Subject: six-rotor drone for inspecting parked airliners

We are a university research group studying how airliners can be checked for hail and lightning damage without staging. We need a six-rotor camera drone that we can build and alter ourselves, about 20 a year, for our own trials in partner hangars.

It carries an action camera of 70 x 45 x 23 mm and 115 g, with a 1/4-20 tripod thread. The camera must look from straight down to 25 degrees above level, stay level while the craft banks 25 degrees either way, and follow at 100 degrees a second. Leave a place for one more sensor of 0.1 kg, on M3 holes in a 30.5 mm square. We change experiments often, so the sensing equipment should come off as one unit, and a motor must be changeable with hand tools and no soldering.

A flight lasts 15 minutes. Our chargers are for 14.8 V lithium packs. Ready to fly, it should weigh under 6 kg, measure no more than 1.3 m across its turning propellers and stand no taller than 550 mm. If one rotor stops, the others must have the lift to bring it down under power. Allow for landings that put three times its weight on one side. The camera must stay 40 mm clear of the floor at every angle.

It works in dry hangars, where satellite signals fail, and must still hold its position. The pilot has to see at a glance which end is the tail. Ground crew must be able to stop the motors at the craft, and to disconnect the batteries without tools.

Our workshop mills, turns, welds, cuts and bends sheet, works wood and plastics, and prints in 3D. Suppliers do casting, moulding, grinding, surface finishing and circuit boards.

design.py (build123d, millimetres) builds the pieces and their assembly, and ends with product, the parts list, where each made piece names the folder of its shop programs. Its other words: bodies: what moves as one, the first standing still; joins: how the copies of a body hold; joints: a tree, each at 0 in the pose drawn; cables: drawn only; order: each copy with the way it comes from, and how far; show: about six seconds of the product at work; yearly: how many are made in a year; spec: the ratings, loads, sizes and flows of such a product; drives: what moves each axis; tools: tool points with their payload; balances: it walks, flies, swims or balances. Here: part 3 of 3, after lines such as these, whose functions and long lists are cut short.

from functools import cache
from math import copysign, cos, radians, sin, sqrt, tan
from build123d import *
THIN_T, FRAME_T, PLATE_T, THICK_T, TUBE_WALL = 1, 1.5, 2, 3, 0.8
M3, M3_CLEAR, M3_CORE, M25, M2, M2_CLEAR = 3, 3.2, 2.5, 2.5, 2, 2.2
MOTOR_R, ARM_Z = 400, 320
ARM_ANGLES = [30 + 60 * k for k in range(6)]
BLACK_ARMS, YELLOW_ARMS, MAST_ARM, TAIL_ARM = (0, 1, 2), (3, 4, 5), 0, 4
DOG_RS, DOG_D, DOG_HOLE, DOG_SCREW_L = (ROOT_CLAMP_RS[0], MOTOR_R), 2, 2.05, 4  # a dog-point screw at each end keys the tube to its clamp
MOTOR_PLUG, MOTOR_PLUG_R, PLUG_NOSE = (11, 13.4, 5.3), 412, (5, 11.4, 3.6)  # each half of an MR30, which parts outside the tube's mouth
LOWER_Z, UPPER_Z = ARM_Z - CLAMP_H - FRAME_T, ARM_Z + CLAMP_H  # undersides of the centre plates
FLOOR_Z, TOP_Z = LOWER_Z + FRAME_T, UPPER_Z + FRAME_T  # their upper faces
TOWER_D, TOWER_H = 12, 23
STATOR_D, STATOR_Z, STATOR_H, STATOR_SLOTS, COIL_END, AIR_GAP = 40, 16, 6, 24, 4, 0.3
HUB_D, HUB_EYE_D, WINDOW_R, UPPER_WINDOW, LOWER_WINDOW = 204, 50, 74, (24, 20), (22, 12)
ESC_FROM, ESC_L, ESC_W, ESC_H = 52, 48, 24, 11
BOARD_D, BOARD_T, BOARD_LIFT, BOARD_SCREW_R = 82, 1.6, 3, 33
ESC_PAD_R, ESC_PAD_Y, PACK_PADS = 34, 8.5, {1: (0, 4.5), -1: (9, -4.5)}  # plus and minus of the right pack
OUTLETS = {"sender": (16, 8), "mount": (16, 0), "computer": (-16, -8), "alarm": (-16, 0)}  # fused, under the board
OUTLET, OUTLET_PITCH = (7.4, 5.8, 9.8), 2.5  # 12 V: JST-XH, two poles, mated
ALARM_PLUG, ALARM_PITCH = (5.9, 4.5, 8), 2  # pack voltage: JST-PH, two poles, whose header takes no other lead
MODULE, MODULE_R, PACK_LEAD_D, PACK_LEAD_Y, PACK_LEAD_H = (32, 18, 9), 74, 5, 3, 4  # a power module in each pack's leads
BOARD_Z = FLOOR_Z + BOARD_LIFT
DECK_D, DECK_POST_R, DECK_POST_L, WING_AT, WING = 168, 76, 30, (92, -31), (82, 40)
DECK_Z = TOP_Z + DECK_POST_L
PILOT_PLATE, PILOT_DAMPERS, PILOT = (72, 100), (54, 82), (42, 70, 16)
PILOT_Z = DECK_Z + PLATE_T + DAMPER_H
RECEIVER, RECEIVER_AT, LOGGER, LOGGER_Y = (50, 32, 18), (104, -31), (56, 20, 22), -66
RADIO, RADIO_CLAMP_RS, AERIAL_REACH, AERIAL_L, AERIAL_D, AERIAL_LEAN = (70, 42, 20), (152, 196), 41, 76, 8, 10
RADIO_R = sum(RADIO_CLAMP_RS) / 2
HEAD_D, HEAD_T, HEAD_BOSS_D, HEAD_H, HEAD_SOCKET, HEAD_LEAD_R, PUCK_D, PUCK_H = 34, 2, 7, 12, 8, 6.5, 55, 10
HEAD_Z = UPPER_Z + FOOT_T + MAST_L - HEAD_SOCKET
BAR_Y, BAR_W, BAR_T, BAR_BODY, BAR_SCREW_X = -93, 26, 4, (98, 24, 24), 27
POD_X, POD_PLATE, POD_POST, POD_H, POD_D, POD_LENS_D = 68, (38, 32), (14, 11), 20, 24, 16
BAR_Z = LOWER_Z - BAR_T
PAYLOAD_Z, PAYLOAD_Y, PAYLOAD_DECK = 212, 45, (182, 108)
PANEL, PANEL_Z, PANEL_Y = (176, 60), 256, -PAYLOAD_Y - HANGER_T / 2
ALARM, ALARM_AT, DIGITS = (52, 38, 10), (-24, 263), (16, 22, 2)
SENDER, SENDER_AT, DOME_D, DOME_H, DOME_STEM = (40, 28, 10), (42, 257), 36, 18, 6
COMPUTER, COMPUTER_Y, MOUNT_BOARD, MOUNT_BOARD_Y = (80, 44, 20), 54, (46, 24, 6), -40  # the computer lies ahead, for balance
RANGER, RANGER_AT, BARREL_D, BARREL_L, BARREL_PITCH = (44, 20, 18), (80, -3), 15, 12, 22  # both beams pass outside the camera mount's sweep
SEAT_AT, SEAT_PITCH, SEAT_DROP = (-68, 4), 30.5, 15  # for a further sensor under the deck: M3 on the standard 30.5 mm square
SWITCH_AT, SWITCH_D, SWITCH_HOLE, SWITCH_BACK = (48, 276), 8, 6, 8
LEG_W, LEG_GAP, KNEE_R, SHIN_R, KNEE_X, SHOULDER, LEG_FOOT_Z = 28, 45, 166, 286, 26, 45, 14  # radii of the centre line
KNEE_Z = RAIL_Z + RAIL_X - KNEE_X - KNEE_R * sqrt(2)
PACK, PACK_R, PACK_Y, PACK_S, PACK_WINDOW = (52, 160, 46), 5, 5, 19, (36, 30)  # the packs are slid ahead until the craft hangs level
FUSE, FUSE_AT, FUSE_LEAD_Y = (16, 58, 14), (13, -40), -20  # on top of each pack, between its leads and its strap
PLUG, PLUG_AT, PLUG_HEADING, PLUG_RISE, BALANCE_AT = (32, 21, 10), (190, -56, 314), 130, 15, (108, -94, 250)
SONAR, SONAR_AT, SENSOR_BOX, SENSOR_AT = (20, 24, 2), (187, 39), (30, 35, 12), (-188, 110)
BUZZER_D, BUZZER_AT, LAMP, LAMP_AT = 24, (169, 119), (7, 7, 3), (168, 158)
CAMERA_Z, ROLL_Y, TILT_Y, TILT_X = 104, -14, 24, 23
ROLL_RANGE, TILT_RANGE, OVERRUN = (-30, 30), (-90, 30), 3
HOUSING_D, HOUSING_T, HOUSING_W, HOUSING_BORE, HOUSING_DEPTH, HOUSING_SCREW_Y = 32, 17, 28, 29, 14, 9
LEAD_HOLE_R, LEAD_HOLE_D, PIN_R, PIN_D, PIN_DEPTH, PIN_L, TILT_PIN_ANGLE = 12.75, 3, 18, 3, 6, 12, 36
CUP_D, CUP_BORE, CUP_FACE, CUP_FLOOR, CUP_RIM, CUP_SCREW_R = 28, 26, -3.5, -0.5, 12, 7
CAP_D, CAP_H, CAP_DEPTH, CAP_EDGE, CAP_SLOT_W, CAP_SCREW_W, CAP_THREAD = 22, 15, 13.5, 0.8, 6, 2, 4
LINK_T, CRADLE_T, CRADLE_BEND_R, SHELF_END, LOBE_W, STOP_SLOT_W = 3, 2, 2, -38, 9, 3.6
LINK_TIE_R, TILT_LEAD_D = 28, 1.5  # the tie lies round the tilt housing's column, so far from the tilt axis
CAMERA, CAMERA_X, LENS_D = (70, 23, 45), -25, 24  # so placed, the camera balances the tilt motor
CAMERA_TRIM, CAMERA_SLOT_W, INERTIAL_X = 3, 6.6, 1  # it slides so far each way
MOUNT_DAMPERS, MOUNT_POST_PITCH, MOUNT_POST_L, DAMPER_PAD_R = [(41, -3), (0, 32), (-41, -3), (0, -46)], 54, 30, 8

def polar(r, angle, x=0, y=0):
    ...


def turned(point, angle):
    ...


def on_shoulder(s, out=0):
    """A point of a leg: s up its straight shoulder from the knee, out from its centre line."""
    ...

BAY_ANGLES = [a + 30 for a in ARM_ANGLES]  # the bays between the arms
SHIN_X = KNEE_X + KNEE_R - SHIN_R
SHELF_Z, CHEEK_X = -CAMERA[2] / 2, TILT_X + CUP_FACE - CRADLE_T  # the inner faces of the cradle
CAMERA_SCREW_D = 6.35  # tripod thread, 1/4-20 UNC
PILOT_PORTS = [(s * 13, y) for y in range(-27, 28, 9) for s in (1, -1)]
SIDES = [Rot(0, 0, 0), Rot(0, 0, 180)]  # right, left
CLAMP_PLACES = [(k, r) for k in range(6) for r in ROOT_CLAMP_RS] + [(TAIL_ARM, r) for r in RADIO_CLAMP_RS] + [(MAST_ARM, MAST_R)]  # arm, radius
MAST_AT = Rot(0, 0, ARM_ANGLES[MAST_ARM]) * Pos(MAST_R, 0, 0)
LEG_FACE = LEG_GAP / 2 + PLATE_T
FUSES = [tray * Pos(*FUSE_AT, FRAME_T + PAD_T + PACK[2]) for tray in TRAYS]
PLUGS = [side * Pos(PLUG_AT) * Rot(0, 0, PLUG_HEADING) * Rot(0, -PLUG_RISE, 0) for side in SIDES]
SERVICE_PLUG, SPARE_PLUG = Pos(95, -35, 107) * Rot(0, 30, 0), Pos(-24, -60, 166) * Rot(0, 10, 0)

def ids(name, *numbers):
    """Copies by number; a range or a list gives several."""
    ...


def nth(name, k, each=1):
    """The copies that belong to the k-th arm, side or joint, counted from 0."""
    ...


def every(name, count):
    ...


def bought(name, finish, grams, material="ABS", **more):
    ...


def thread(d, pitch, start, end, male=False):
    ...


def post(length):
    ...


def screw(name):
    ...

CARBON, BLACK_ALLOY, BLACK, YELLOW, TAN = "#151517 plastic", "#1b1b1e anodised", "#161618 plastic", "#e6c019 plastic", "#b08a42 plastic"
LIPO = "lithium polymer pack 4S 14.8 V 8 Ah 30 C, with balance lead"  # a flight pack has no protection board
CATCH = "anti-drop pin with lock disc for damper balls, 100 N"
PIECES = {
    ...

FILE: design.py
    "Camera": bought("action camera with video output, 5 V 3 W", "#1c1c20 plastic", 115,
                     threads=[thread(CAMERA_SCREW_D, 1.27, (0, 0, -CAMERA[2] / 2), (0, 0, 6 - CAMERA[2] / 2))]),
    "Camera screw": bought("camera screw 1/4-20 UNC x 1/4", "blackened steel", 3, "steel",
         threads=[thread(CAMERA_SCREW_D, 1.27, (0, 0, 0), (0, 0, -6.35), True)]),
    # one pack is drawn as two pieces
    "Pack cells": bought(LIPO, "#d5d6d0 plastic", 760, "lithium polymer"), "Pack wrap": bought(LIPO, "#123c8c plastic", 20, "PVC"),
    "Pack fuse": bought("slow strip fuse 125 A, bolted in an insulated case", BLACK, 20),
    "Pack strap": bought("hook-and-loop battery strap 16 x 250", "#121212 fabric", 4, "fabric"),
    "Lead tie": bought("cable tie 2.5 x 100", BLACK, 0.2, "PA6"), "Link tie": bought("cable tie 2.5 x 140", BLACK, 0.3, "PA6"),
    "Motor socket": bought("MR30 socket, 3 poles, 30 A, on the arm's phase leads", BLACK, 1.5, "PA6"),
    "Motor plug": bought("MR30 plug, 3 poles, 30 A, on the motor's leads", BLACK, 1.3, "PA6"),
    # each of these plugs is drawn as one piece with its socket
    "Pack plug": bought("XT90 plug and socket, 90 A, on the pack lead", "#2c7a55 plastic", 15, "PA6"),
    "Outlet plug": bought("JST-XH header and plug, 2 poles, 3 A", "#ecebe6 plastic", 0.5, "PA6"),
    "Computer plug": bought("JST-XH header and plug, 3 poles, 3 A", "#ecebe6 plastic", 0.7, "PA6"),
    "Alarm plug": bought("JST-PH header and plug, 2 poles, 2 A", "#ecebe6 plastic", 0.3, "PA6"),
    "Balance plug": bought("JST-XH plug, 5 poles, on the balance lead", "#ecebe6 plastic", 1, "PA6"),
    "Service plug": bought("USB plug on the service lead", BLACK, 3, "PVC"),
    "Trigger plug": bought("JST-GH plug on the spare trigger lead", "#9cc6dc plastic", 0.3, "PA6"),
    "Skid cap": bought("rubber skid cap for 10 mm tube", "black rubber", 1.5, "rubber"),
    "Grommet": bought("rubber grommet for 18 mm tube", "black rubber", 0.4, "rubber"),
    "Rail plug": bought("rubber plug for 12 mm tube", "black rubber", 0.5, "rubber"),
    "Damper": bought("rubber damper ball 15 x 18, 7 mm necks", "black rubber", 2, "rubber"),
    "Catch pin": bought(CATCH, BLACK, 0.5, "PA6"), "Catch disc": bought(CATCH, BLACK, 0.2, "PA6"),
    "Board spacer": bought("round spacer M3 x 3, bore 3.2, outside 6, nylon", "natural white nylon", 0.07, "PA6"),
    "Deck post": post(DECK_POST_L), "Pod post": post(POD_H), "Mount post": post(MOUNT_POST_L),
    **dict.fromkeys(("Root bolt", "Tip screw", "Radio screw"), screw("ISO4762 M3x30")),
    **dict.fromkeys(("Root nut", "Plate nut"), {"bought": "CLINCH M3"}),
    **dict.fromkeys(("Mast nut", "Board nut"), {"bought": "ISO10511 M3"}),
    **dict.fromkeys(("Deck screw", "Pod screw", "Hanger screw", "Panel screw", "Leg screw", "Bridge screw", "Tray screw", "Mount screw", "Swing screw",
                     "Link screw"), screw("ISO7380 M3x8")),
    "Dog screw": bought("dog-point set screw ISO 4028, M3 x 4", "blackened steel", 0.15, "steel",
                        threads=[thread(M3, 0.5, (0, 0, 0), (0, 0, TUBE_WALL - DOG_SCREW_L), True)]),
    "Mast bolt": screw("ISO4762 M3x35"), "Motor screw": screw("ISO7380 M3x6"), "Bar screw": screw("ISO7380 M3x10"),
    "Board screw": screw("ISO7380 M3x12"), "Propeller screw": screw("ISO7380 M3x25"), "Pinch screw": screw("ISO4762 M3x10"),
    "Mast washer": screw("ISO7089 M3"), "Collar screw": screw("ISO4026 M2x3"), "Cap screw": screw("ISO4762 M2x4"),
    "Roll cup screw": screw("ISO7380 M2.5x6"), "Tilt cup screw": screw("ISO7380 M2.5x5"),
    "Cowl screw": screw("TAPPING 2.2x6.5"), "Holder screw": screw("TAPPING 2.9x9.5"),
}

# ---- Bodies and joins
ADAPTERS = [f"{('Gold', 'Silver')[k % 2]} adapter-{k // 2 + 1}" for k in range(6)]
PROPELLERS = [f"{('Anticlockwise', 'Clockwise')[k % 2]} propeller-{k // 2 + 1}" for k in range(6)]
SLEEVES = [nth(f"{colour} sleeve", k, 2) for colour in ("Black", "Yellow") for k in range(3)]  # lower and upper half
HOUSINGS = ("Roll housing-1", "Tilt housing-1")
BOARD_PLUGS = [*every("Outlet plug", 2), "Computer plug-1", "Alarm plug-1"]


def parts(k, *names):
    return [f"{name}-{k + 1}" for name in names]


def mount_rotor(k):
    return parts(k, "Rotor cup", "Mount magnets", "Pivot shaft", "Pivot collar", "Collar screw", "Encoder magnet") + nth("Mount bearing inner", k, 2)


BODIES = {
    "frame": ["Lower plate-1"],
    **{f"rotor {k + 1}": [*parts(k, "Bell top", "Motor can", "Bell ring", "Propeller cap"), *nth("Propeller screw", k, 2), ADAPTERS[k], PROPELLERS[k]]
       for k in range(6)},
    "roll link": [*mount_rotor(0), "Roll link-1", "Link tie-1", *every("Roll cup screw", 2), *every("Link screw", 2), "Tilt housing-1",
                  *parts(1, "Stop pin", "Stator stem", "Mount stator", "Encoder cap", "Cap screw", "Angle sensor"), *nth("Mount bearing outer", 1, 2)],
    "camera": [*mount_rotor(1), "Camera cradle-1", *every("Tilt cup screw", 2), "Camera-1", "Camera screw-1", "Inertial sensor-1"],
}

# Screws in tapped metal and in clinch nuts are set with medium thread lock. The screws that draw a slit shut take 0.8 N m.
# The two mast bolts bear on nylon through washers, and take 0.2 N m over their lock nuts' running torque.
JOINS = [
    *([nut, "Lower plate-1", "press"] for nut in every("Root nut", 24)),
    *([nut, f"Motor plate-{k + 1}", "press"] for k in range(6) for nut in nth("Plate nut", k, 2)),
    *([f"Motor socket-{k + 1}", other, "press"] for k in range(6) for other in (f"Motor plug-{k + 1}", f"Grommet-{2 * k + 2}")),
    *([plug, "Distribution board-1", "solder"] for plug in BOARD_PLUGS),
    *([f"Root clamp-{n + 1}", f"Arm tube-{k + 1}", "clamp"] for n, (k, _) in enumerate(CLAMP_PLACES)),
    *([*parts(k, "Tip clamp", "Arm tube"), "clamp"] for k in range(6)),
    *([sleeve, f"Arm tube-{k + 1}", "glue"] for k, halves in enumerate(SLEEVES) for sleeve in halves),
    *([*parts(k, a, b), how] for k in range(2) for a, b, how in (
        ("Mount stator", "Stator stem", "glue"), ("Angle sensor", "Encoder cap", "glue"),
        ("Pivot shaft", "Rotor cup", "press"), ("Mount magnets", "Rotor cup", "glue"), ("Encoder magnet", "Pivot collar", "glue"),
        ("Skid", "Skid holder", "glue"), ("Pack pad", "Pack tray", "glue"),
        ("Pack pad", "Pack wrap", "glue"),  # the pad's two halves peel apart when the pack comes off
        ("Pack fuse", "Pack wrap", "glue"),  # double-sided tape; the fuse stays on its pack
        ("Pack strap", "Pack wrap", "tie"), ("Pack strap", "Pack tray", "tie"))),  # the strap closes by hook and loop
    *([f"{piece}-{k + 1}", HOUSINGS[k], how] for k in range(2) for piece, how in (("Stator stem", "glue"), ("Stop pin", "press"))),
    # the outer rings are pressed into the stem; the inner rings slide on the journal, and are preloaded between the shaft's shoulder and the collar
    *([f"Mount bearing outer-{n + 1}", f"Stator stem-{n // 2 + 1}", "press"] for n in range(4)),
    *([f"{piece}-{n + 1}", f"Rail-{n // 2 + 1}", "clamp"] for n in range(4) for piece in ("Rail hanger", "Payload hanger")),
    *([f"Grommet-{n + 1}", f"Arm tube-{n // 2 + 1}", "press"] for n in range(12)),
    *([f"Rail plug-{n + 1}", f"Rail-{n % 2 + 1}", "press"] for n in range(4)),
    *([f"Skid cap-{n + 1}", f"Skid-{n // 2 + 1}", "press"] for n in range(4)),
    *([damper, plate, "snap"] for k, plates in enumerate((("Equipment deck-1", "Controller plate-1"), ("Swing plate-1", "Hang plate-1")))
      for damper in nth("Damper", k, 4) for plate in plates),
    ["Catch pin-1", "Damper-6", "press"], ["Catch pin-2", "Damper-8", "press"], *([*parts(k, "Catch disc", "Catch pin"), "snap"] for k in range(2)),
    ["Safety switch-1", "Rear panel-1", "snap"],
    ["Mast-1", "Mast foot-1", "glue"], ["Mast head-1", "Mast-1", "glue"],
    *([tie, "Upper plate-1", "tie"] for tie in every("Lead tie", 2)), ["Link tie-1", "Tilt housing-1", "tie"],
    # the units from here on are held by double-sided tape, and peel off to be changed
    *([unit, "Lower plate-1", "glue"] for unit in every("Speed controller", 6)),
    *([unit, "Upper plate-1", "glue"] for unit in every("Power module", 2)),
    *([f"{unit}-1", f"{base}-1", "glue"] for unit, base in (
        ("Flight controller", "Controller plate"), ("Receiver", "Equipment deck"), ("Data logger", "Equipment deck"),
        ("Satellite receiver", "Mast head"), ("Voltage alarm", "Rear panel"), ("Video sender", "Rear panel"), ("Computer", "Payload deck"),
        ("Mount controller", "Payload deck"), ("Range finder", "Payload deck"), ("Inertial sensor", "Camera cradle"))),
    *([pod, "Bar plate-1", "glue"] for pod in every("Pod body", 2)),
    ["Sonar board-1", "Leg plate-2", "glue"], ["Buzzer-1", "Leg plate-2", "glue"], ["Sonar board-2", "Leg plate-3", "glue"],
    ["Sensor box-1", "Leg plate-3", "glue"], ["Status lamp-1", "Leg plate-2", "glue"],
]

# ---- Order of assembly
UP, DOWN, FRONT, REAR, RIGHT, LEFT = (0, 0, 1), (0, 0, -1), (0, 1, 0), (0, -1, 0), (1, 0, 0), (-1, 0, 0)


def put(copies, way=None, travel=40, **more):
    step = {"put": [copies] if isinstance(copies, str) else copies, **more}
    return {**step, "from": [round(v, 5) for v in way], "travel": travel} if way else step


def group(name, steps, way, travel):
    """What is built aside, and then put on."""
    return [{"group": name, "steps": steps}, put("@" + name, way, travel)]


def back(way):
    return tuple(-v for v in way)


def motor_steps(k):
    """A motor on its plate."""
    return [put(nth("Motor plate", k)), put(nth("Plate nut", k, 2), UP, 10),
            put(parts(k, "Motor base", "Motor stator", "Motor can", "Bell ring", "Bell top"), UP, 15), put(nth("Motor screw", k, 4), DOWN, 15)]


def arm_steps(k):
    """A tube is keyed in its root clamps, whose bolts are then drawn tight from above; the motor is plugged in and screwed on, and the sleeve's halves come last."""
    out = turned(RIGHT, ARM_ANGLES[k])
    extra = [put(f"Root clamp-{n + 1}", out, 290) for n, (arm, r) in enumerate(CLAMP_PLACES) if arm == k and r > HUB_D / 2]
    if k in YELLOW_ARMS:
        cowled = [put(nth("Tip plate", k)), put(nth("Cowl", k - 3), UP, 10), put(nth("Cowl screw", k - 3, 2), DOWN, 15), put(nth("Tip clamp", k), UP, 40)]
        tip, floor = group(f"tip {k + 1}", cowled, out, 60), []
    else:
        tip, floor = [put(nth("Tip clamp", k), out, 25)], [put(nth("Tip plate", k), DOWN, 10)]
    return [put(nth("Arm tube", k), out, 60), put(f"Dog screw-{2 * k + 1}", UP, 15), *extra,
            put(f"Grommet-{2 * k + 1}", back(out), 6), put(f"Grommet-{2 * k + 2}", out, 10), put(nth("Motor socket", k), out, 20),
            *tip, put(f"Dog screw-{2 * k + 2}", UP, 15), put(nth("Motor plug", k), path=[[round(5.5 * v, 3) for v in out], [0, 0, 30]]),
            *group(f"motor {k + 1}", motor_steps(k), UP, 20), *floor, put(nth("Tip screw", k, 2), DOWN, 35),
            put(SLEEVES[k][0], DOWN, 25), put(SLEEVES[k][1], UP, 25)]


def joint_steps(k):
    """One joint of the camera mount, in its housing."""
    cap = (REAR, RIGHT)[k]
    bearings = [[f"Mount bearing {ring}-{2 * k + n}" for ring in ("outer", "inner")] for n in (1, 2)]
    rotor = [put(nth("Rotor cup", k)), put(nth("Pivot shaft", k), cap, 25), put(nth("Mount magnets", k), cap, 35)]
    cover = [put(nth("Encoder cap", k)), put(nth("Angle sensor", k), back(cap), 20)]
    return [put(HOUSINGS[k]), put(nth("Stop pin", k), back(cap), 10), put(nth("Stator stem", k), cap, 25), put(bearings[0], back(cap), 10),
            put(bearings[1], cap, 10), put(nth("Mount stator", k), back(cap), 20), *group(f"mount rotor {k + 1}", rotor, back(cap), 35),
            put(nth("Pivot collar", k), cap, 10), put(nth("Collar screw", k), (LEFT, REAR)[k], 15), put(nth("Encoder magnet", k), cap, 10),
            *group(f"encoder {k + 1}", cover, cap, 20), put(nth("Cap screw", k), (RIGHT, UP)[k], 15)]


def leg_steps(k):
    """A leg is threaded on its rail, one piece after the other."""
    first, second = (REAR, FRONT) if k else (FRONT, REAR)
    out = turned((sin(radians(SHOULDER)), 0, cos(radians(SHOULDER))), 180 * k)
    screws = lambda n: nth("Leg screw", 2 * k + n, 5) + nth("Holder screw", 2 * k + n, 2)
    skid = [put(nth("Skid holder", k)), put(nth("Skid", k), first, 230), put(f"Skid cap-{2 * k + 1}", first), put(f"Skid cap-{2 * k + 2}", second)]
    return [put(nth("Rail", k)), put(f"Rail hanger-{2 * k + 1}", first, 60), put(f"Rail hanger-{2 * k + 2}", second, 60), put(f"Leg plate-{2 * k + 1}", first, 50),
            put(nth("Leg spacer", k, 4)[1:] + nth("Tray bar", k, 2), second, 20), *group(f"skid {k + 1}", skid, DOWN, 30), put(screws(0), first, 15),
            put(f"Leg plate-{2 * k + 2}", second, 160), put(screws(1), second, 15), put(nth("Leg spacer", k, 4)[0], out, 50),
            put(nth("Pack tray", k), out, 15), put(nth("Tray screw", k, 4), out, 15), put(nth("Pack pad", k), out, 15),
            put(parts(k, "Sonar board", "Sonar horn"), REAR, 20), put((["Buzzer-1", "Status lamp-1"], "Sensor box-1")[k], REAR, 20)]


BAR_STEPS = [
    put("Bar plate-1"), put(every("Pod post", 4), DOWN, 25), put(every("Pod screw", 4), UP, 15),
    *(put(every(name, 2), DOWN, 35) for name in ("Pod body", "Lens ring", "Pod lens", "Pod plate")), put(nth("Pod screw", 1, 4), DOWN, 15)]
LOWER_STEPS = [  # the board comes with the leads of the speed controllers and power modules soldered on
    put("Lower plate-1"), put(every("Root nut", 24), DOWN, 10),
    *group("camera bar", BAR_STEPS, DOWN, 30), put("Stereo processor-1", DOWN, 30), put(every("Bar screw", 2), UP, 15), put(every("Board spacer", 4), UP, 10),
    *group("board", [put("Distribution board-1"), put(BOARD_PLUGS, DOWN, 15)], UP, 20),
    put(every("Board screw", 4), UP, 20), put(every("Board nut", 4), DOWN, 15), put(every("Speed controller", 6), UP, 20)]
UPPER_STEPS = [put("Upper plate-1"), put(every("Deck post", 4), UP, 10), put(every("Deck screw", 4), DOWN, 15)]
DECK_STEPS = [
    put("Equipment deck-1"), put(every("Damper", 4), UP, 15), put("Controller plate-1", UP, 15), put("Flight controller-1", UP, 15),
    put(["Receiver-1", "Data logger-1"], UP, 45)]
GEAR_STEPS = [
    *leg_steps(0), *group("left leg", leg_steps(1), LEFT, 60), put("Bridge-1", REAR, 50), put("Bridge-2", FRONT, 50),
    put(ids("Bridge screw", 1, 4), FRONT, 15), put(ids("Bridge screw", 2, 3), REAR, 15),
    put(ids("Payload hanger", 1, 4), FRONT, 30), put(ids("Payload hanger", 2, 3), REAR, 30)]
MOUNT_STEPS = [
    *joint_steps(0), put("Roll link-1", FRONT, 15), put(every("Roll cup screw", 2), FRONT, 15),
    *group("tilt joint", [*joint_steps(1), put("Camera cradle-1", LEFT, 15), put(every("Tilt cup screw", 2), LEFT, 15),
         put("Inertial sensor-1", DOWN, 10)], FRONT, 40),
    put(every("Link screw", 2), REAR, 15), put("Link tie-1", in_place="tied"), put("Camera-1", FRONT, 40), put("Camera screw-1", DOWN, 15),
    put("Swing plate-1", UP, 15), put(every("Swing screw", 2), UP, 15), put(nth("Damper", 1, 4), UP, 15),
    *group("hang plate", [put("Hang plate-1"), put(every("Mount post", 4), UP, 10), put(every("Mount screw", 4), DOWN, 15)], UP, 15),
    put(every("Catch pin", 2), UP, 40), put(every("Catch disc", 2), DOWN, 8)]
PAYLOAD_STEPS = [
    put("Payload deck-1"), put(["Mount controller-1", "Range finder-1"], DOWN, 15), *group("camera mount", MOUNT_STEPS, DOWN, 30),
    put(nth("Mount screw", 1, 4), UP, 15), put("Computer-1", UP, 30)]

PANEL_STEPS = [
    put("Rear panel-1"), put(["Voltage alarm-1", "Alarm digits-1"], REAR, 20), put("Safety switch-1", REAR, 20), put("Video sender-1", REAR, 20),
    put("Video aerial-1", REAR, 15)]
ORDER = [  # the landing gear stands on its skids, and the craft is built up on it
    *GEAR_STEPS, *group("lower plate", LOWER_STEPS, UP, 60), put(every("Hanger screw", 8), UP, 15),
    put(ids("Pinch screw", 1, 2), RIGHT, 15), put(ids("Pinch screw", 3, 4), LEFT, 15),
    put(every("Root clamp", 12), UP, 30), *group("upper plate", UPPER_STEPS, UP, 20), put(every("Root bolt", 24), UP, 40),
    *(step for k in range(6) for step in arm_steps(k)), put(every("Power module", 2), UP, 15),
    put("Telemetry radio-1", UP, 20), put(every("Radio screw", 4), DOWN, 35), put(every("Telemetry aerial", 2), LEFT, 15),
    put("Mast foot-1", UP, 15), put(every("Mast washer", 2), UP, 15), put(every("Mast bolt", 2), UP, 40), put(every("Mast nut", 2), DOWN, 15),
    put("Mast-1", UP, 15), put("Mast head-1", UP, 15), put("Satellite receiver-1", UP, 10),
    *group("payload", PAYLOAD_STEPS, DOWN, 250), put(nth("Hanger screw", 1, 8), DOWN, 15),
    put(ids("Pinch screw", 5, 6), RIGHT, 15), put(ids("Pinch screw", 7, 8), LEFT, 15),
    {"group": "rear panel", "steps": PANEL_STEPS}, put("@rear panel", path=[[0, -19, 0], [0, 0, -20], [0, -80, 0]]), put(every("Panel screw", 2), REAR, 15),
    put(ids("Rail plug", 1, 2), FRONT, 10), put(ids("Rail plug", 3, 4), REAR, 10),
    put(every("Lead tie", 2), in_place="tied"), *group("deck", DECK_STEPS, UP, 20), put(nth("Deck screw", 1, 4), UP, 15),
    *(step for k in range(2) for step in (  # each pack comes with its fuse taped on
        {"group": f"pack {k + 1}", "steps": [put(parts(k, "Pack cells", "Pack wrap")), put(nth("Pack fuse", k), UP, 15)]},
        put(f"@pack {k + 1}", path=[turned(move, 180 * k) for move in ((8, 0, 8), (60, 0, 0))]))),
    put(every("Pack strap", 2), in_place="wound"),  # wrapped round pack and tray, and pressed shut
    # these plugs come with their leads and hang on them
    put(every("Pack plug", 2), UP, 200), put(["Balance plug-1", "Service plug-1", "Trigger plug-1"], REAR, 250), put("Balance plug-2", FRONT, 250),
    put(ADAPTERS, UP, 25), put(PROPELLERS, UP, 15), put(every("Propeller cap", 6), UP, 10), put(every("Propeller screw", 12), UP, 30),
]

# ---- Wiring
# Pack rail, 14.8 V: 46 A in the hover, 129 A at full throttle, 153 A with all six motors at peak torque. Two packs, each with a 125 A fuse, 10 AWG leads, a 90 A plug
#   and a 100 A power module, feed the distribution board; plus lies on the same side of both plugs. Pulling both plugs isolates the craft.
#   There is no main fuse or cut-out, which would drop the craft. The packs are charged off the craft, by their balance plugs. Voltage alarm: 1 A fuse.
#   Each rotor: 40 A fuse, 16 AWG pair to a 30 A speed controller (21 A at full throttle, 25 A peak), three 18 AWG PTFE phase leads with a plug at the arm's tip.
#   A speed controller reads the rotor's position from the windings, and takes its pulses from the flight controller.
#   The safety switch on the rear panel and the radio's cut-off switch each stop all six.
# 5 V for flight, 1.1 A: the 3 A regulator of each power module feeds one of the flight controller's two inputs, so that either may fail. The same six-core lead
#   carries pack voltage and current, on which the controller warns by telemetry and lands. It supplies receiver, satellite receiver, telemetry radio,
#   data logger and safety switch, and nothing of the payload: its lead to the computer carries data and ground only.
# 12 V, 3 A (2.3 A at most), step-down on the distribution board: video sender behind a 0.5 A fuse, mount controller behind a 3 A fuse.
#   Mount controller: a three-core lead to each of the two mount motors, a lead to each angle sensor and to the inertial sensor,
#   and 5 V for the camera, whose video goes to the video sender. Its trigger lead is a spare and hangs loose, as does the computer's service lead.
# 5 V for the payload, 3 A (1.6 A), step-down on the distribution board: computer behind a 3 A fuse. Its leads carry supply, ground and data together
#   to range finder, sonars, infrared sensor, buzzer, status lamp, mount controller and stereo processor, which feeds its two cameras.
# Each voltage on the distribution board has a plug of its own, so that no lead fits an outlet of a higher voltage than its unit's.
# A lead of several cores is drawn as one cable, without the small plugs at its ends
RED, DARK, WHITE, GREY = "#b3221c rubber", "black rubber", "#d8d8d8 rubber", "#4a4c4e rubber"


def lead(d, finish, *points, at=Pos(0, 0, 0)):
    """A cable through points (x, y, z), with round corners; a body's name among them holds for the points after it."""
    way, body = [], "frame"
    for point in points:
        if isinstance(point, str):
            body = point
        else:
            way.append((body, (at * Pos(point)).position))
    legs = [b - a for (_, a), (_, b) in zip(way, way[1:])]
    need = [0, *(tan(radians(u.get_angle(v)) / 2) for u, v in zip(legs, legs[1:])), 0]  # tangent length for a radius of 1
    through = [(*way[0], legs[0])]
    for k in range(1, len(legs)):
        radius = min(12 * d, legs[k - 1].length / (need[k - 1] + need[k]), legs[k].length / (need[k] + need[k + 1]))
        for leg, s in ((legs[k - 1], -1), (legs[k], 1)):
            through.append((way[k][0], way[k][1] + leg.normalized() * s * radius * need[k], leg))
    through.append((*way[-1], legs[-1]))
    kept = [p for p, q in zip(through, through[1:]) if (p[1] - q[1]).length > 0.5] + through[-1:]
    return {"d": d, "finish": finish, "through": [[b, [round(v, 2) for v in p], [round(v, 3) for v in u.normalized()]] for b, p, u in kept]}


ESC_END, WIRE_Z, BOARD_TOP, PORT_Z = ESC_FROM + ESC_L, UPPER_Z - 4, BOARD_Z + BOARD_T, PILOT_Z + PLATE_T + PILOT[2] - 1
LOFT_Z, TRAY_Z, UNIT_TOP = TOP_Z + 16, PAYLOAD_Z + 12, DECK_Z + PLATE_T - 1  # over the upper plate; over the payload deck
COMPUTER_SIDE, COMPUTER_BACK, COMPUTER_TOP = COMPUTER[0] / 2, COMPUTER_Y - COMPUTER[1] / 2, PAYLOAD_Z + PLATE_T + COMPUTER[2]
CONTROL_Z, UNIT_Y = PAYLOAD_Z - MOUNT_BOARD[2], PANEL_Y - PLATE_T - 6
POLES_OF = ((1, RED), (-1, DARK))


def to_port(port, top):
    """The last points of a lead that drops into a socket of the flight controller."""
    return (*PILOT_PORTS[port], top), (*PILOT_PORTS[port], PORT_Z)


def by_window(port, top):
    """The same, from under the deck."""
    x, y = PILOT_PORTS[port]
    return (x * 4.2, y * 0.8, LOFT_Z), (x * 3.8, y * 0.8, top - 8), *to_port(port, top)


def outlet(name, z=BOARD_Z - OUTLET[2]):
    return (*OUTLETS[name], z)


def to_mount_board(x):
    return (x, 0, 186), (x, -33, 192), (x, -33, CONTROL_Z)


def in_plug(x, y):
    return tuple((PLUGS[0] * Pos(x, y, 0)).position)


def up_leg(side):
    """From a sonar up between the leg plates to the computer."""
    inner = [polar(SHIN_R - 8, -3, SHIN_X, KNEE_Z), polar(KNEE_R - 7, 12, KNEE_X, KNEE_Z), polar(KNEE_R - 7, 35, KNEE_X, KNEE_Z), on_shoulder(22, -8)]
    return [(side * SONAR_AT[0], y, SONAR_AT[1]) for y in (-LEG_FACE, -12)] + [(side * x, -12, z) for x, z in inner] + [
        (side * 55, -5, TRAY_Z), (side * 52, COMPUTER_Y - 8, TRAY_Z), (side * COMPUTER_SIDE, COMPUTER_Y - 8, TRAY_Z)]


def past_roll(k, y):
    """From y along the tilt housing under its tie, in a slack loop clear of the roll housing, and up to the mount controller."""
    x, z = LINK_END + TILT_LEAD_D / 2, CAMERA_Z + k
    return (x, y, z), (x, -28, z), (24 - k, -44 + k, z - 8), "frame", (13 - k, -48, 122), (13 - k, -50, 150), (13 - k, -50, CONTROL_Z)


def off_camera(x, z):
    """From the camera's back in a slack loop across both axes, and up through both damper plates."""
    return "camera", (x, CAMERA_BACK, z), (x, -1, z), "frame", (x, -2, 124), (x, 9, 140), (x, 0, 162)


def pair(d, apart, *points, at=Pos(0, 0, 0)):
    """A red and a black lead, this vector to each side of a way."""
    return [lead(d, colour, *(p if isinstance(p, str) else Vector(p) + s * Vector(apart) for p in points), at=at) for s, colour in POLES_OF]


def phase_leads(arm, y):
    """From the winding out under the bell, round to the plug at the tube's mouth, and from there through the tube to the speed controller."""
    tap, loop, under_bell, root, half = MOTOR_R + 13, MOTOR_R + 29.5, TOP_Z + 5.7, 43 + y, MOTOR_PLUG[0]
    ways = ([(tap, y, TOP_Z + STATOR_Z - COIL_END), (tap, y, under_bell), (loop, y, under_bell), (loop, y, ARM_Z), (MOTOR_PLUG_R + half, y, ARM_Z)],
            [(MOTOR_PLUG_R - half, y, ARM_Z), (root, y, ARM_Z), turned((root, -y, ARM_Z - 4), 30), turned((ESC_FROM, -y, ARM_Z - 4), 30)])
    return [lead(1.8, DARK, *way, at=Rot(0, 0, arm)) for way in ways]


def pulse_lead(bay, side, port, top):
    """From a speed controller round the rim of the upper plate to the flight controller."""
    rim = (ESC_END, 0, FLOOR_Z + 4), (ESC_END + 16, 0, FLOOR_Z + 4), (ESC_END + 14, side * 16, LOFT_Z)
    return lead(2, DARK, *(turned(p, bay) for p in rim), *by_window(port, top))


def pack_leads(k, side):
    """From the cells to the plug, on to the power module and to the board, and the balance lead; both sides are wired alike."""
    end, z, half, pole = (1, -1)[k] * PACK_Y - PACK[1] / 2, TOP_Z + PACK_LEAD_H, MODULE[0] / 2, PLUG[1] / 4
    on_fuse = tuple((FUSES[0] * Pos(0, FUSE_LEAD_Y, FUSE[2])).position)  # the cells' plus lead comes up under the fuse, and is not drawn
    ways = lambda s, y: (
        [on_fuse if s > 0 else (173.4, -58 + y, 271.9), in_plug(-58, -y), in_plug(-PLUG[0] / 2, -s * pole)],
        [in_plug(PLUG[0] / 2, -s * pole), in_plug(42, -y), (135, y, z), (MODULE_R + half, y, z)],
        [(MODULE_R - half, y, z), (*PACK_PADS[s], z), (*PACK_PADS[s], BOARD_TOP)])
    x, y, h = BALANCE_AT
    return [*(lead(PACK_LEAD_D, colour, *way, at=side) for s, colour in POLES_OF for way in ways(s, s * PACK_LEAD_Y)),
            lead(2, WHITE, (140, end, 246), (140, end - 10, 248), (x + 22, y, h), (x + 10, y, h), at=side)]


def module_lead(side, port, top):
    """From a power module to the flight controller: 5 V, pack voltage and current."""
    x = side * (MODULE_R + MODULE[0] / 4)
    return lead(2.5, RED, (x, 0, TOP_Z + MODULE[2] - 1), (x, 0, LOFT_Z + 4), *by_window(port, top))


ACROSS, BEHIND_LEG, UNDER_HUB = (OUTLET_PITCH / 2, 0, 0), -LEG_FACE - 4, LOWER_Z - 16
DOWN_MAST = [(HEAD_LEAD_R, 0, HEAD_Z + HEAD_H), (HEAD_LEAD_R, 0, 450), (0, -9, 436), (-13, 0, 422), (0, 8, 396), (8, 0, 374), (-4, -9, 356), (-50, -14, LOFT_Z)]
RADIO_END, CAMERA_BACK, UNDER_SHELF = RADIO[0] / 2 - RADIO_R, TILT_Y - CAMERA[1] / 2, CAMERA_Z + SHELF_Z - CRADLE_T - 1.3
CAP_W, TAB_W, LINK_END = HOUSING_T + CAP_DEPTH - 2.3, CUP_RIM + 1.3, TILT_X + HOUSING_T
CABLES = [
    # pack rail
    *(cable for arm in ARM_ANGLES for y in (-2, 0, 2) for cable in phase_leads(arm, y)),
    *(cable for bay in BAY_ANGLES for cable in pair(2.3, (0, ESC_PAD_Y, 0), (ESC_END, 0, FLOOR_Z + 3), (ESC_END + 9, 0, FLOOR_Z + 3), (ESC_END + 9, 0, WIRE_Z),
                                                    (ESC_PAD_R, 0, WIRE_Z), (ESC_PAD_R, 0, BOARD_TOP), at=Rot(0, 0, bay))),
    *(cable for k, side in enumerate(SIDES) for cable in pack_leads(k, side)),
    *pair(1.5, (-ALARM_PITCH / 2, 0, 0), outlet("alarm", BOARD_Z - ALARM_PLUG[2]), outlet("alarm", UNDER_HUB), (-40, UNIT_Y, UNDER_HUB),
          (-40, UNIT_Y, ALARM_AT[1] + ALARM[1] / 2)),
    # 5 V and 12 V
    module_lead(1, 12, 426), module_lead(-1, 13, 426),
    *pair(1.5, back(ACROSS), outlet("computer"), outlet("computer", TRAY_Z), (OUTLETS["computer"][0], COMPUTER_BACK, TRAY_Z)),
    *pair(1.5, ACROSS, outlet("sender"), outlet("sender", UNDER_HUB), (24, 0, UNDER_HUB), (30, UNIT_Y - 2, UNDER_HUB + 1), (30, UNIT_Y - 2, SENDER_AT[1] + SENDER[1] / 2)),
    *pair(2, ACROSS, outlet("mount"), outlet("mount", 220), (-50, -40, 220), (-50, -66, 220), (-42, -66, 188), (-12, -48, 194), (-12, -46, CONTROL_Z)),
    # to the flight controller
    *map(pulse_lead, BAY_ANGLES, (-1, 1, 1, -1, 1, 1), (6, 7, 5, 3, 2, 4), (428, 420, 436, 432, 424, 434)),
    lead(2.5, DARK, *((MAST_AT * Pos(p)).position for p in DOWN_MAST), *by_window(8, 422)),
    lead(4, GREY, (RECEIVER_AT[0] - 18, RECEIVER_AT[1], UNIT_TOP + RECEIVER[2]), (RECEIVER_AT[0] - 20, RECEIVER_AT[1], 398), (48, -38, 428), *to_port(0, 432)),
    lead(3, DARK, (-8, RADIO_END, 344), (-8, -104, 344), (-32, -90, 392), (-34, -56, 424), *to_port(1, 428)),
    lead(3.5, RED, (8, RADIO_END, 344), (8, -104, 346), (52, -90, 368), (42, -78, 404), (16, LOGGER_Y, 404), (16, LOGGER_Y, UNIT_TOP + LOGGER[2])),
    lead(3, DARK, (0, LOGGER_Y, UNIT_TOP + LOGGER[2]), (4, LOGGER_Y, 424), (46, -34, 430), (34, 12, 430), *to_port(10, 422)),
    lead(3, DARK, (-20, COMPUTER_Y + 10, COMPUTER_TOP), (-22, COMPUTER_Y + 12, 262), (-48, 116, 290), (-46, 114, 350), (-24, 84, 420), *to_port(11, 424)),
    *pair(1.2, (0.6, 0.6, 0.6), (SWITCH_AT[0], PANEL_Y - PLATE_T + SWITCH_BACK - 0.6, SWITCH_AT[1]), (SWITCH_AT[0], -33, SWITCH_AT[1]), (40, -36, 298),
          (-84, -70, 298), (-86, -72, LOFT_Z), *by_window(9, 426)),
    # to the computer
    lead(1.5, DARK, (LAMP_AT[0], -LEG_FACE - 1.5, LAMP_AT[1] + LAMP[1] / 2), (163, BEHIND_LEG - 3, 180), (120, BEHIND_LEG - 3, TRAY_Z + 4), (50, BEHIND_LEG, TRAY_Z + 4),
         (34, 0, TRAY_Z + 4), (34, COMPUTER_BACK, TRAY_Z + 4)),
    *(lead(2.5, DARK, *up_leg(side)) for side in (1, -1)),
    lead(3, DARK, (BUZZER_AT[0] - 4, BEHIND_LEG, BUZZER_AT[1] + 11), (158, BEHIND_LEG, 180), (118, BEHIND_LEG, TRAY_Z), (50, BEHIND_LEG, TRAY_Z),
         (20, 0, TRAY_Z), (20, COMPUTER_BACK, TRAY_Z)),
    lead(3, DARK, (SENSOR_AT[0], BEHIND_LEG, SENSOR_AT[1] + SENSOR_BOX[1] / 2 + 15), (-186, BEHIND_LEG, 168), (-160, BEHIND_LEG, 198),
         (-118, BEHIND_LEG, TRAY_Z + 4), (-50, BEHIND_LEG, TRAY_Z + 4), (-8, 0, TRAY_Z), (-8, COMPUTER_BACK, TRAY_Z)),
    lead(3, DARK, (8, BAR_Y + BAR_BODY[1] / 2, UNDER_HUB - 1), (8, -20, UNDER_HUB - 1), (8, -8, UNDER_HUB - 10), (8, -8, TRAY_Z), (8, COMPUTER_BACK, TRAY_Z)),
    *(lead(3, WHITE, (s * (POD_X - POD_D / 2), BAR_Y, BAR_Z - 6), (s * BAR_BODY[0] / 2, BAR_Y, BAR_Z - 6)) for s in (1, -1)),
    lead(3, DARK, (RANGER_AT[0] - 14, RANGER_AT[1] + RANGER[1] / 2, PAYLOAD_Z - 10), (RANGER_AT[0] - 14, 20, PAYLOAD_Z - 10), (RANGER_AT[0] - 14, 20, TRAY_Z + 8),
         (27, 14, TRAY_Z + 8), (27, COMPUTER_BACK, TRAY_Z + 8)),
    lead(2, DARK, (0, MOUNT_BOARD_Y + MOUNT_BOARD[1] / 2, CONTROL_Z + 2), (0, -2, CONTROL_Z + 2), (0, -2, TRAY_Z + 2), (0, COMPUTER_BACK, TRAY_Z + 2)),
    lead(2.5, DARK, (COMPUTER_SIDE, COMPUTER_Y + 6, TRAY_Z + 4), (58, COMPUTER_Y + 6, TRAY_Z + 4), (60, -22, TRAY_Z + 4), (70, -28, 198), (100, -35, 172),
         (74, -35, 121), (SERVICE_PLUG * Pos(-12, 0, 0)).position),
    # camera mount: trigger, roll motor and sensor, tilt motor and sensor, inertial sensor, video, the camera's supply
    lead(1.2, WHITE, (-MOUNT_BOARD[0] / 2, MOUNT_BOARD_Y - 6, CONTROL_Z + 3), (-56, -60, 196), *((SPARE_PLUG * Pos(x, 0, 0)).position for x in (-16, -5.5))),
    lead(1.5, DARK, (0, ROLL_Y - TAB_W, CAMERA_Z + LEAD_HOLE_R), (0, -38, CAMERA_Z + LEAD_HOLE_R), (16, -44, 134), (17, -46, 150), (17, -46, CONTROL_Z)),
    lead(1.5, DARK, (0, ROLL_Y - CAP_W, CAMERA_Z + CAP_D / 2 - 0.5), (0, ROLL_Y - CAP_W, 128), (17, -50, 140), (17, -50, CONTROL_Z)),
    lead(TILT_LEAD_D, DARK, "roll link", (TILT_X + TAB_W, TILT_Y - LEAD_HOLE_R, CAMERA_Z), (LINK_END + 8, TILT_Y - LEAD_HOLE_R, CAMERA_Z), *past_roll(-1, 1.5)),
    lead(TILT_LEAD_D, DARK, "roll link", (TILT_X + CAP_W, TILT_Y - CAP_D / 2 + 0.5, CAMERA_Z), (TILT_X + CAP_W, 10, CAMERA_Z), *past_roll(1, 4)),
    lead(1.2, DARK, "camera", (INERTIAL_X, TILT_Y - 6, UNDER_SHELF), *((INERTIAL_X, CAMERA_BACK - 4, UNDER_SHELF + up) for up in (0, 5, 20)),
         *off_camera(INERTIAL_X, 108)[2:], *to_mount_board(-4)),
    lead(1.5, DARK, *off_camera(-2, CAMERA_Z), (8, 12, 200), (8, 12, 240), (SENDER_AT[0], -14, SENDER_AT[1]), (SENDER_AT[0], PANEL_Y - PLATE_T, SENDER_AT[1])),
    *pair(1.2, (0.8, 0, 0), *off_camera(-6, CAMERA_Z), *to_mount_board(-9)),
]

ROTOR_SPEED = 620 * 14.8 * 6  # degrees a second
product = {
    "name": "Hexacopter for aircraft inspection",
    "yearly": 20,
    "pieces": PIECES,
    "bodies": BODIES,
    "joins": JOINS,
    "joints": [
        *({"name": f"rotor {k + 1}", "type": "hinge", "on": "frame", "moves": f"rotor {k + 1}", "at": [*polar(MOTOR_R, a), TOP_Z + TOWER_H / 2], "axis": UP}
          for k, a in enumerate(ARM_ANGLES)),
        {"name": "camera roll", "type": "hinge", "on": "frame", "moves": "roll link", "at": [0, ROLL_Y - HOUSING_T / 2, CAMERA_Z], "axis": FRONT,
             "range": ROLL_RANGE},
        {"name": "camera tilt", "type": "hinge", "on": "roll link", "moves": "camera", "at": [TILT_X + HOUSING_T / 2, TILT_Y, CAMERA_Z], "axis": RIGHT,
             "range": TILT_RANGE},
    ],
    "drives": [
        *({"joint": f"rotor {k + 1}", "by": parts(k, "Motor stator", "Motor can"), "rated": 0.27, "peak": 0.38, "speed": ROTOR_SPEED} for k in range(6)),
        *({"joint": name, "by": parts(k, "Mount stator", "Mount magnets"), "rated": 0.035, "peak": 0.07, "speed": 120}
             for k, name in enumerate(("camera roll", "camera tilt"))),
    ],
    "tools": [{"on": "Camera-1", "at": [CAMERA_X, TILT_Y, CAMERA_Z], "payload_kg": 0},  # the mount's load is its camera, which is drawn
              {"on": "Payload deck-1", "at": [*SEAT_AT, PAYLOAD_Z - SEAT_DROP], "payload_kg": 0.1}],
    "balances": True,  # it flies; its propellers run unguarded
    "cables": CABLES,
    "order": ORDER,
    "show": [
        {"move": {**{f"rotor {k + 1}": (-1) ** k * 720 * n for k in range(6)}, "camera roll": roll, "camera tilt": tilt}, "seconds": 1.5, "steady": True}
        for n, (roll, tilt) in enumerate(((25, 30), (-25, -40), (0, -90), (0, 0)), 1)],
    "spec": {"grams": 4400, "volts": 14.8, "watts": 680, "run_hours": 0.25,
             "loads": [{"on": "Motor base-1", "newtons": 18, "way": UP}]},  # a rotor's full thrust
}
